**Background**

A polisher for 200 mm wafers carries its heads under a cross-shaped carousel. Each head hangs from a shaft housing that sweeps along a slot in one arm. Slurry and rinse water get into the slot and wear its rails and lead screw. Polisher builders and service crews need a lower cross cover: a splash cover screwed under one arm, round the housing. They take 200 a year.

**Goals**

- Keep spray out of the slot, and water inside the cover off the head.
- Go on and off with the head drive in place.
- Carry the wafer loss sensor, keep its view free of creeping slurry, and open for cleaning with hand tools.
- Weigh at most 0.75 kg, for one person working overhead.
- Cost under 450 euros, with at most 3,000 euros of tooling.

**Constraints** (x and y from the front left corner, seen from below, in mm)

- Arm: 300 wide at the front, 180 deep. The left side leans in 13°; the right runs square for 94, then leans in 33°.
- Arm threads, M6: (13.5, 8), (55, 164), (241, 160.5), (294, 87).
- Housing: 72 diameter, on x = 150, sweeping in to y = 62. Keep 2 clear. Its shield, 120 square, needs the first 9 below the arm.
- A second cover butts against the front edge and drains both.
- Sensor: 26 x 25 board, long way outward, corner radius 3, 4.5 high with its screws, centred at (-11, 27.7) and square to the left side; two M3 screws 17 apart; 3 mm lead; clear view 16 x 7, round-ended.
- Room: 28 below the arm, screw heads included; 40 beyond its left side.
- Seating face flat within 0.3 before tightening.
- A 200 N upward push by hand, on the cover or the sensor's mounting, leaves no permanent bend.
- Deionised water and silica slurry with potassium hydroxide, pH 10 to 11, at 15 to 60 °C. Nothing may flake onto the pad.

## Design

The arm fixes the outline and the four screws, and the housing fixes the opening. What is left to me is how to make a stiff, light tray that survives alkaline slurry, and how to hang a sensor off its side. I draw it smooth face up; in service that face looks down at the pad.

**A tray that opens round the housing**

The head drive stays in place, so a closed ring is out. The cutout runs through to the front edge, 78 mm wide with a half-round end of 39 mm radius centred at y = 62. That leaves 3 mm round a 72 mm housing, at the sides and at the inner end.

Water that gets inside must not fall through the cutout onto the head. A 3 mm thick lip follows its edge and stands 6 mm above the inside of the floor. Its edge lies 10 mm below the arm, 1 mm clear of the shield's space. The front is open, so the tray empties into the second cover. I leave the floor flat, without ribs, though ribs up to 6 mm high would clear the shield as the lip does.

**What the floor is made of**

The worst push is 200 N by a hand 10 mm in from the free front corner beside the cutout, 95 mm from the right wall. If the 94 mm of straight wall shares that moment, a 3 mm floor sees 200 x 95 / (94 x 3² / 6) = 135 MPa.

Stainless sheet would shrug off the slurry. At 2 mm the same sum gives about 300 MPa, above the yield of annealed 316. The plan area is about 40,500 mm², so that floor alone weighs 0.65 kg, and sides and screw bosses take it past 0.75 kg.

A rigid plastic such as PVC also likes the slurry, but is about 23 times less stiff than aluminium. For equal stiffness the floor grows 2.8 times, to 8.5 mm. With 28 mm of room less 6 mm for an M6 head, the cover can be 22 mm high. Floor, shield space and 1 mm of clearance then leave a lip of only 3.5 mm.

I take aluminium 6061-T6 with a 3 mm floor. It yields near 275 MPa, about twice the estimate. A 4 mm floor would be stiffer, but adds about 0.09 kg and leaves only 0.02 kg under the mass limit.

The price of aluminium is its finish. Hard anodising alone doesn't stand pH 10, so 50 micrometres of oxide go under 40 micrometres of resin-bonded PTFE. Half the oxide grows outward, so each coated face moves out about 0.065 mm, and the fits must allow for it.

**Walls that carry the screws**

A 6 mm wall follows the sides and rear. Bosses surround three of the arm screws, and a solid block, 46 mm along the front and 70 mm deep, takes the fourth. Wall, block and bosses end in one plane against the arm, so the screws clamp solid metal and never bend the floor. The holes are 7 mm, the coarse clearance for M6.

The smooth face has a 2 mm rounded rim to shed drops. The rim stays square along the front, where the second cover butts, and for about 40 mm along the left side, where the sensor's mounting butts.

**Hanging the sensor beside the pad**

The sensor could sit in a lug milled in one piece with the cover. That needs plate 331 mm wide instead of 300, nearly all of the extra ending as chips, and one knocked nose scraps the whole cover. With 450 euros to spend, I make a separate holder.

A flange under the smooth face would put its screws in the slurry, above the pad. Instead the holder has a tongue, 32 x 22 x 7.8 mm, in a slot 8 mm deep in the block's mounting face. Two M3 x 10 cap screws go through it from the arm's side. Once the cover is fitted, the arm covers both heads and they cannot fall out. The slot is 22.4 mm wide: the 0.2 mm at each flank shrinks to 0.07 mm when coated. The same gap remains between tongue and arm, so the holder doesn't hold the cover off.

Now the 200 N push, 34 mm out at the holder's tip. The tongue pivots on its inner end, 66 mm from the load and 25 mm from the outer screw, which feels 200 x 66 / 25 = about 530 N. Tightened to 0.6 N m, an M3 clamps with roughly 0.6 / (0.2 x 0.003) = 1,000 N, so the joint stays shut. At that screw the tongue has about 123 mm³ of section modulus left after counterbore, hole and lead groove: 200 x 41 / 123 = 67 MPa.

This joint also sets the cover's height. The slot takes 8 mm, the blind drilling beyond it 9 mm, and 2 mm of metal stays behind the smooth face: 19 mm.

The board lies in a pocket open at the top, so it cannot drop on the pad. It looks through an 18 x 8 mm window. A groove at floor level drains the pocket through the nose; the lead leaves in a groove 1.5 mm higher, along the tongue and into the tray. Below, the window opens into a channel sunk 3 mm between two rails, so creeping liquid drips off the rails first.

The channel's root, beside the cover, still needs shielding. A 3 mm tab on the smooth face reaches 6.5 mm over it, 0.3 mm clear of the holder. Two countersunk M3 x 8 screws hold it flush, and it comes off with a key for brushing.

**Making 200 a year**

A die or mould for a 300 mm tray would cost many times the 3,000 euro tooling limit. So the cover is milled from stress-relieved plate on a vacuum fixture. The smooth side comes first; then the part is turned over, and the fixture backs the floor while it is thinned. Inside corners of 10 mm radius let a large cutter clear the pocket.

The holder is milled from flat bar in a vise, from below and above, then from one side, because the rails overhang its sloping nose. The tab is laser cut from 5052-H32 sheet, then drilled and countersunk in a jig. All three are tumbled, anodised and coated, with the threads masked. The four screws are bought, in 316 stainless.

For assembly, threadlocker goes on every screw; it also seals the cover's bare threads. The sensor's own screws need it too. The holder slides in from the side until its root butts, and its cap screws follow from the mounting side. Then the tab and its screws go on from the smooth side.

**Check against the brief**

- Arm and second cover: met. Four 7 mm holes take the M6 screws, and the front edge is square.
- Housing clearance: met, 3 mm bare and 2.9 mm coated. Play in the screw holes takes up to 0.5 mm, leaving 2.4 mm where 2 mm is asked.
- Shield space: met. The lip ends 10 mm below the arm, and the nearest boss, with its corner radius, is 73 mm from the housing's line, outside the shield's 60 mm. The rear wall stays 52 mm behind it.
- Removal with the drive in place: met; the mouth is as wide as the rest of the cutout.
- Room below: met. The tab reaches 22 mm and the M6 heads 25 mm, of 28 mm.
- Room at the left: met, 34 mm of 40 mm.
- Mass: met, about 0.64 kg of 0.75 kg.
- Sensor fit and view: met. The pocket is 27 x 26 mm for a 26 x 25 mm board 4.5 mm high, its floor 5.2 mm below the arm, and the coated window about 17.9 x 7.9 mm for a 16 x 7 mm view.
- Cleaning with hand tools: met; the tab comes off with a hex key, and so does the holder once the cover is down.
- Push on the holder: met by the sums above. Even doubled at the hole's edge, the stress stays under half of yield.
- Push on the floor: not shown, and to be tested. The front end of the wall takes more than its share, and its nearest screw is at y = 87, so stress and tilt there must be worked out before release. Even without tilt I expect about 4 mm of spring, so the lip can touch the shield during the push. Ribs must prevent that, unless the buyer, still to be asked, allows it.
- Flatness: to be tested on coated covers.
- Spray, water on the head and creeping slurry: to be tested with the rinse running.
- Slurry resistance and flaking: to be tested, by soaking a coated coupon at 60 °C before release.
- Cost and tooling: not costed; quotes for milling, coating and fixtures are needed before release. Milling without dies, the separate holder, the laser-cut tab and stock screws help to keep both low.

Some weak spots stay open, and the buyer is still to be asked about them. The level floor keeps a film of water. The cover's hole at (294, 87) leaves only 2.5 mm of metal outside it, and its screw head overhangs the rounded rim by 1 mm; that seat must be worked out for the host's tightening torque. The tab must clear an M6 head, so 1 mm of the channel's 17 mm root opening stays unshielded until the tab is widened where it overhangs, beyond the head. The tab's screws sit on the wet side, with only preload and threadlocker to keep them there; they must be made captive. And any chip in the coat exposes aluminium to the slurry, so a chipped cover is replaced.

design.py (build123d, millimetres) builds the pieces and their assembly, and ends with product, the parts list, where each made piece names the folder of its shop programs. Its other words: joins: how the copies of a body hold; order: each copy with the way it comes from, and how far; stands: false if it is held, hung or bolted down; mounted: what a wall, door or bench holds; part_of: the larger machine; yearly: how many are made in a year; spec: the ratings, loads, sizes and flows of such a product.

FILE: design.py
"""Lower cross cover of a 200 mm wafer polisher, standing on its mounting face."""
from math import radians, tan

from build123d import *


# Cover: the origin is the front left corner of the mounting face
LENGTH, DEPTH, HEIGHT = 300, 180, 19
SIDE_ANGLE, SHOULDER_ANGLE, SHOULDER_Y, CORNER_R = 13, 33, 94, 20
FLOOR, WALL, BLOCK_W = 3, 6, 46
RIM_R = 2
SEAT_L, RUNOUT_R = 45, 6  # end of the rounded rim, beside the holder
CUTOUT_X, CUTOUT_Y, CUTOUT_R = LENGTH / 2, 62, 39
STEP_W, STEP_H, LIP_W, LIP_H = 1, 2.5, 3, 9
MOUNT_D = 7  # ISO 273 coarse, for the host's ISO 4762 M6 screws
MOUNTS = [(13.5, 8), (55, 164), (241, 160.5), (294, 87)]
BLOCK_L, BOSS_R, POCKET_R = 70, 8, 10  # the pocket behind its open front, with its bosses

# The sloping side: x runs into the cover, y along the side from the front corner
SIDE = Rot(0, 0, -SIDE_ANGLE)
OUTWARD = list(Vector(-1, 0, 0).rotate(Axis.Z, -SIDE_ANGLE))

# Sensor holder: the origin is the middle of the lower edge that meets the cover
HOLDER_Y, HOLDER_L, HOLDER_W, HOLDER_H, NOSE_ANGLE = 24.5, 34, 32, 18.5, 14
HOOD_W, HOOD_H, ROOT_R, TIP_R = 33, 6, 6, 1
CHANNEL_W, CHANNEL_H, CHANNEL_R, HOOK_T, GAP_W = 23, 3, 3, 4, 17
WINDOW_X, WINDOW_L, WINDOW_W = -17, 18, 8
HOOD_Z = HOLDER_H - HOOD_H
NOSE_X = -HOLDER_L + HOOD_Z * tan(radians(NOSE_ANGLE))

# The holder's tongue lies in a slot in the mounting face, where the host's cross covers it and its screws
TONGUE_L, TONGUE_W, SLOT_H = 32, 22, 8
PLAY = 0.2  # room for the coats, at each flank and at the mounting face
TONGUE_T = SLOT_H - PLAY
BOLT_PITCH, BOLT_GRIP, BOLT_L = 18, 4.5, 10  # the tongue's two cap screws
BOLT_HOLE_D, COUNTERBORE_D = 3.6, 6.5  # for ISO 4762 M3
BOLT_XS = [(TONGUE_L - BOLT_PITCH) / 2, (TONGUE_L + BOLT_PITCH) / 2]

# Seat for the host's potted sensor board, behind the window
SENSOR_L, SENSOR_W, SENSOR_H, SENSOR_R, SENSOR_PITCH = 27, 26, 5, 3, 17  # pocket with two M3 threads
GROOVE_W, GROOVE_H = 5, 3.5  # takes a lead of 3 along the tongue into the cover
GROOVE_Y = (SENSOR_W - GROOVE_W) / 2

# Tab: the origin is on its underside, midway between the screws
TAB_X, TAB_Y, TAB_L, TAB_W, TAB_T, TAB_R = 19, 28.5, 31.5, 23, 3, 3  # its edge clears the nearest M6 head by 1
TAB_HEEL, SCREW_PITCH, SCREW_HOLE_D = 6, 15, 3.4
SCREW_YS = [-SCREW_PITCH / 2, SCREW_PITCH / 2]

# M3 screws to ISO 10642 and ISO 4762, and their tapped holes
THREAD_D, SINK_D, SINK_KEY = 3, 6.7, 2
SCREW_L, CAP_D, CAP_H, CAP_KEY, SOCKET_H = 8, 5.5, 3, 2.5, 1.3  # length, cap head and sockets
CORE_D, THREAD_H, TAP_LEAD, DRILL_H = 2.5, 6.5, 1.5, 9  # blind holes: full thread, then the tap's lead
TAP_H = THREAD_H + TAP_LEAD

# Every made piece is hard anodised, and a grey resin-bonded PTFE coat keeps the alkaline slurry off the oxide
ANODISE_UM, PTFE_UM = 50, 40

HOLDER_AT = SIDE * Pos(0, HOLDER_Y, PLAY)
TAB_AT = SIDE * Pos(TAB_X, TAB_Y, HEIGHT)
SCREWS_AT = [TAB_AT * Pos(0, y) for y in SCREW_YS]
BOLTS_AT = [Pos(x, 0, TONGUE_T) * Rot(180, 0, 0) for x in BOLT_XS]
SENSOR_AT = Pos(WINDOW_X, 0, SENSOR_H) * Rot(180, 0, 0)
SENSOR_HOLES_AT = [SENSOR_AT * Pos(0, side * SENSOR_PITCH / 2) for side in (-1, 1)]
FROM_RIGHT = (Align.MAX, Align.CENTER)


def outline():
    """The cover's five sides, with the three rear corners rounded."""
    rear_left = DEPTH * tan(radians(SIDE_ANGLE))
    rear_right = LENGTH - (DEPTH - SHOULDER_Y) * tan(radians(SHOULDER_ANGLE))
    with BuildSketch() as plan:
        Polygon((0, 0), (LENGTH, 0), (LENGTH, SHOULDER_Y), (rear_right, DEPTH), (rear_left, DEPTH), align=None)
        fillet(plan.vertices().sort_by(Axis.Y)[2:], CORNER_R)
    return plan.sketch


def cutout(grow=0):
    """The way for the polishing head's shaft housing, open to the front."""
    r = CUTOUT_R + grow
    with BuildSketch() as plan:
        with Locations((CUTOUT_X, CUTOUT_Y)):
            Circle(r)
            Rectangle(2 * r, CUTOUT_Y, align=(Align.CENTER, Align.MAX))
    return plan.sketch


def pocket():
    """The inside of the tray: between block and wall, round the bosses, open to the front."""
    _, left, right, shoulder = MOUNTS
    with BuildSketch() as plan:
        add(outline())
        offset(amount=-WALL)
        Rectangle(LENGTH - WALL, 4 * POCKET_R, align=(Align.MIN, Align.CENTER))
        RectangleRounded(2 * BLOCK_W, 2 * BLOCK_L, BOSS_R, mode=Mode.SUBTRACT)
        with Locations((left[0] + BOSS_R, left[1] - BOSS_R)):
            RectangleRounded(BLOCK_W, BLOCK_W, BOSS_R, align=(Align.MAX, Align.MIN), mode=Mode.SUBTRACT)
        with Locations((right[0] - BOSS_R, right[1] - BOSS_R)):
            RectangleRounded(BLOCK_W, BLOCK_W, BOSS_R, align=Align.MIN, mode=Mode.SUBTRACT)
        with Locations(shoulder):
            Circle(BOSS_R, mode=Mode.SUBTRACT)
        offset(amount=-POCKET_R)
        offset(amount=POCKET_R)
    return plan.sketch


def holder_outline(grow=0, reach=TONGUE_L):
    """The holder's body, square at the root, and the tongue that continues its rear side."""
    half, flank = HOLDER_W / 2 + grow, HOLDER_W / 2 - TONGUE_W - grow
    with BuildSketch() as plan:
        Polygon((-HOLDER_L, -half), (0, -half), (0, flank), (reach, flank), (reach, half), (-HOLDER_L, half), align=None)
        fillet(plan.vertices().sort_by_distance((0, flank))[0], ROOT_R)
        nose, *_, tip = plan.vertices().group_by(Axis.X)
        fillet(nose + tip, TIP_R)
    return plan.sketch


def hood():
    """The outside of the hood, well rounded at the root."""
    with BuildSketch() as plan:
        Rectangle(HOLDER_L, HOOD_W, align=FROM_RIGHT)
        fillet(plan.vertices().group_by(Axis.X)[-1], ROOT_R)
        fillet(plan.vertices().group_by(Axis.X)[0], TIP_R)
    return plan.sketch


def fork():
    """The opening between the rails, beyond the holder's nose."""
    with BuildSketch() as plan:
        with Locations((NOSE_X, 0)):
            RectangleRounded(CHANNEL_W / 2, CHANNEL_W, CHANNEL_R, align=FROM_RIGHT)
    return plan.sketch


def channel():
    """The sunken floor between the rails, which hook inward at the root."""
    with BuildSketch() as plan:
        with Locations((-HOOK_T, 0)):
            RectangleRounded(HOLDER_L, CHANNEL_W, CHANNEL_R, align=FROM_RIGHT)
        Rectangle(2 * HOOK_T, GAP_W)
    return plan.sketch


def window():
    """The opening through which the host's wafer loss sensor sees the pad."""
    with BuildSketch() as plan:
        with Locations((WINDOW_X, 0)):
            SlotOverall(WINDOW_L, WINDOW_W)
    return plan.sketch


def sensor_pocket():
    """The room for the sensor board, which is screwed to its floor and shuts the window."""
    with BuildSketch() as plan:
        with Locations((WINDOW_X, 0)):
            RectangleRounded(SENSOR_L, SENSOR_W, SENSOR_R)
    return plan.sketch


def make_cover():
    with BuildPart() as cover:
        extrude(outline(), HEIGHT)
        extrude(cutout(), HEIGHT, mode=Mode.SUBTRACT)
        with BuildSketch(Plane.XY.offset(HEIGHT)):
            add(cutout(STEP_W))
        extrude(amount=-STEP_H, mode=Mode.SUBTRACT)
        # The rim is rounded, except along the front, which butts against the mating cover
        fillet(cover.edges().group_by(Axis.Z)[-1].sort_by(Axis.Y)[2:], RIM_R)
        # Square seat for the holder, into which the rounding runs out
        with Locations(SIDE * Pos(0, 0, HEIGHT - RIM_R)):
            Box(RIM_R, SEAT_L, RIM_R, align=Align.MIN)
        split(bisect_by=Plane.XZ, keep=Keep.BOTTOM)
        runout = SIDE * Pos(-RUNOUT_R, SEAT_L, HEIGHT - RIM_R)
        with BuildSketch(runout * Plane.XZ.location):
            Rectangle(RUNOUT_R + RIM_R, RIM_R, align=Align.MIN)
            with Locations((RUNOUT_R + RIM_R, 0)):
                Circle(RIM_R, mode=Mode.SUBTRACT)
        revolve(axis=Axis(runout.position, (0, 0, -1)), revolution_arc=90, mode=Mode.SUBTRACT)
        # Pocket, leaving a low lip round the cutout
        extrude(pocket(), HEIGHT - LIP_H, mode=Mode.SUBTRACT)
        with BuildSketch():
            add(pocket())
            add(cutout(LIP_W), mode=Mode.SUBTRACT)
        extrude(amount=HEIGHT - FLOOR, mode=Mode.SUBTRACT)
        # Slot for the holder's tongue, through the corner block into the pocket
        extrude(SIDE * Pos(0, HOLDER_Y) * holder_outline(PLAY, BLOCK_W), SLOT_H, mode=Mode.SUBTRACT)
        with Locations(*MOUNTS):
            Hole(MOUNT_D / 2)
        with Locations(*SCREWS_AT, *[HOLDER_AT * at for at in BOLTS_AT]):
            Hole(THREAD_D / 2, THREAD_H)
            Hole(CORE_D / 2, DRILL_H)
    return cover.part


def make_sensor_holder():
    with BuildPart() as holder:
        extrude(holder_outline(), HOOD_Z)
        # Step down to the tongue
        with Locations((0, 0, TONGUE_T)):
            Box(TONGUE_L, HOLDER_W, HOOD_Z, align=(Align.MIN, Align.CENTER, Align.MIN), mode=Mode.SUBTRACT)
        # Sloping nose
        with BuildSketch(Plane.XZ):
            Polygon((-HOLDER_L, 0), (NOSE_X, HOOD_Z), (-HOLDER_L, HOOD_Z), align=None)
        extrude(amount=HOLDER_W, both=True, mode=Mode.SUBTRACT)
        # Hood, whose two rails reach past the nose
        with BuildSketch(Plane.XY.offset(HOOD_Z)):
            add(hood())
            add(fork(), mode=Mode.SUBTRACT)
        extrude(amount=HOOD_H)
        with BuildSketch(Plane.XY.offset(HOLDER_H)):
            add(channel())
        extrude(amount=-CHANNEL_H, mode=Mode.SUBTRACT)
        extrude(window(), HOLDER_H, mode=Mode.SUBTRACT)
        extrude(sensor_pocket(), SENSOR_H, mode=Mode.SUBTRACT)
        # Groove for the lead, and a deeper one that drains the pocket through the nose
        with Locations((WINDOW_X, GROOVE_Y)):
            Box(TONGUE_L - WINDOW_X, GROOVE_W, GROOVE_H, align=(Align.MIN, Align.CENTER, Align.MIN), mode=Mode.SUBTRACT)
        with Locations((WINDOW_X, 0)):
            Box(HOLDER_L, GROOVE_W, SENSOR_H, align=(*FROM_RIGHT, Align.MIN), mode=Mode.SUBTRACT)
        with Locations(*SENSOR_HOLES_AT):
            Hole(THREAD_D / 2, THREAD_H)
            Hole(CORE_D / 2, DRILL_H)
        with Locations(*[at * Pos(0, 0, TONGUE_T) for at in BOLTS_AT]):
            CounterBoreHole(BOLT_HOLE_D / 2, COUNTERBORE_D / 2, TONGUE_T - BOLT_GRIP)
    return holder.part


def make_tab():
    with BuildPart() as tab:
        with BuildSketch() as plan:
            with Locations((TAB_HEEL, 0)):
                Rectangle(TAB_L, TAB_W, align=FROM_RIGHT)
            fillet(plan.vertices().group_by(Axis.X)[-1], TAB_R)
            fillet(plan.vertices().group_by(Axis.X)[0], TIP_R)
        extrude(amount=TAB_T)
        with Locations(*[(0, y, TAB_T) for y in SCREW_YS]):
            CounterSinkHole(SCREW_HOLE_D / 2, SINK_D / 2, counter_sink_angle=90)
    return tab.part


def make_tab_screw():
    down = (Align.CENTER, Align.CENTER, Align.MAX)
    with BuildPart() as screw:
        Cylinder(THREAD_D / 2, SCREW_L, align=down)
        Cone(THREAD_D / 2, SINK_D / 2, (SINK_D - THREAD_D) / 2, align=down)
        with BuildSketch():
            RegularPolygon(SINK_KEY / 2, 6, major_radius=False)
        extrude(amount=-SOCKET_H, mode=Mode.SUBTRACT)
    return screw.part


def make_holder_screw():
    with BuildPart() as screw:
        Cylinder(THREAD_D / 2, BOLT_L, align=(Align.CENTER, Align.CENTER, Align.MAX))
        Cylinder(CAP_D / 2, CAP_H, align=(Align.CENTER, Align.CENTER, Align.MIN))
        with BuildSketch(Plane.XY.offset(CAP_H)):
            RegularPolygon(CAP_KEY / 2, 6, major_radius=False)
        extrude(amount=-SOCKET_H, mode=Mode.SUBTRACT)
    return screw.part


if __name__ == "__main__":
    cover, holder, tab = make_cover(), make_sensor_holder(), make_tab()
    tab_screw, holder_screw = make_tab_screw(), make_holder_screw()
    assembly = Compound(children=[
        Location() * cover,  # Cover-1
        HOLDER_AT * holder,  # Sensor holder-1
        TAB_AT * tab,  # Tab-1
        *[at * Pos(0, 0, TAB_T) * tab_screw for at in SCREWS_AT],  # Tab screw
        *[HOLDER_AT * at * Pos(0, 0, BOLT_GRIP) * holder_screw for at in BOLTS_AT],  # Holder screw
    ])

product = {
    "name": "Lower cross cover for a 200 mm wafer polisher",
    "yearly": 200,
    "part_of": "chemical mechanical wafer polisher",
    # Drawn smooth face up; in service it hangs the other way up, on four M6 screws of the host
    "stands": False,
    "mounted": ["Cover-1"],
    "pieces": {
        "Cover": {"folder": "cover", "material": "aluminium 6061-T6", "finish": "#7c7c7d PTFE coat"},
        "Sensor holder": {"folder": "sensor_holder", "material": "aluminium 6061-T6", "finish": "#737478 PTFE coat"},
        "Tab": {"folder": "tab", "material": "aluminium 5052-H32", "finish": "#92918e PTFE coat"},
        "Tab screw": {"bought": f"ISO10642 M{THREAD_D}x{SCREW_L}", "material": "stainless steel 316", "finish": "stainless steel"},
        "Holder screw": {"bought": f"ISO4762 M{THREAD_D}x{BOLT_L}", "material": "stainless steel 316", "finish": "stainless steel"},
    },
    "joins": [  # medium threadlocker, which seals the bare threads and comes undone with a key
        [f"{screw}-{n}", "Cover-1", "glue"] for screw in ("Tab screw", "Holder screw") for n in (1, 2)
    ],
    "order": [
        {"put": ["Cover-1"]},
        {"put": ["Sensor holder-1"], "from": OUTWARD, "travel": 40},
        {"put": ["Holder screw-1", "Holder screw-2"], "from": [0, 0, -1], "travel": 20},
        {"put": ["Tab-1"], "from": [0, 0, 1], "travel": 20},
        {"put": ["Tab screw-1", "Tab screw-2"], "from": [0, 0, 1], "travel": 20},
    ],
    "spec": {
        "size": [331, DEPTH, HEIGHT + TAB_T],
        "grams": 640,
        "mates": [  # hole pattern, butt face and sensor seat are the host's own, to no standard
            *[["Cover-1", "M6 clearance hole", [x, y, 0], [0, 0, -1]] for x, y in MOUNTS],
            ["Cover-1", "butt face for the mating cover", [BLOCK_W / 2, 0, HEIGHT / 2], [0, -1, 0]],
            ["Sensor holder-1", "wafer loss sensor window", list((HOLDER_AT * SENSOR_AT).position), [0, 0, -1]],
            *[["Sensor holder-1", f"M{THREAD_D}", list((HOLDER_AT * at).position), [0, 0, -1]] for at in SENSOR_HOLES_AT],
        ],
        "loads": [  # a hand's full force on the floor's free corner, and on the holder's nose
            {"on": "Cover-1", "newtons": 200, "way": [0, 0, -1], "at": [CUTOUT_X + CUTOUT_R + 10, 10, HEIGHT]},
            {"on": "Sensor holder-1", "newtons": 200, "way": [0, 0, -1], "at": list((HOLDER_AT * Pos(NOSE_X, 0, HOLDER_H - CHANNEL_H)).position)},
        ],
        "wafer": 200,  # the host's; the cover never touches it
        "wetted": ["Cover-1", "Sensor holder-1", "Tab-1", "Tab screw-1", "Tab screw-2", "Holder screw-1", "Holder screw-2"],
        "meets": ["deionised water", "silica slurry with KOH"],
        "range_c": [15, 60],
        "bar": 0,
        "watts": 0,
    },
}
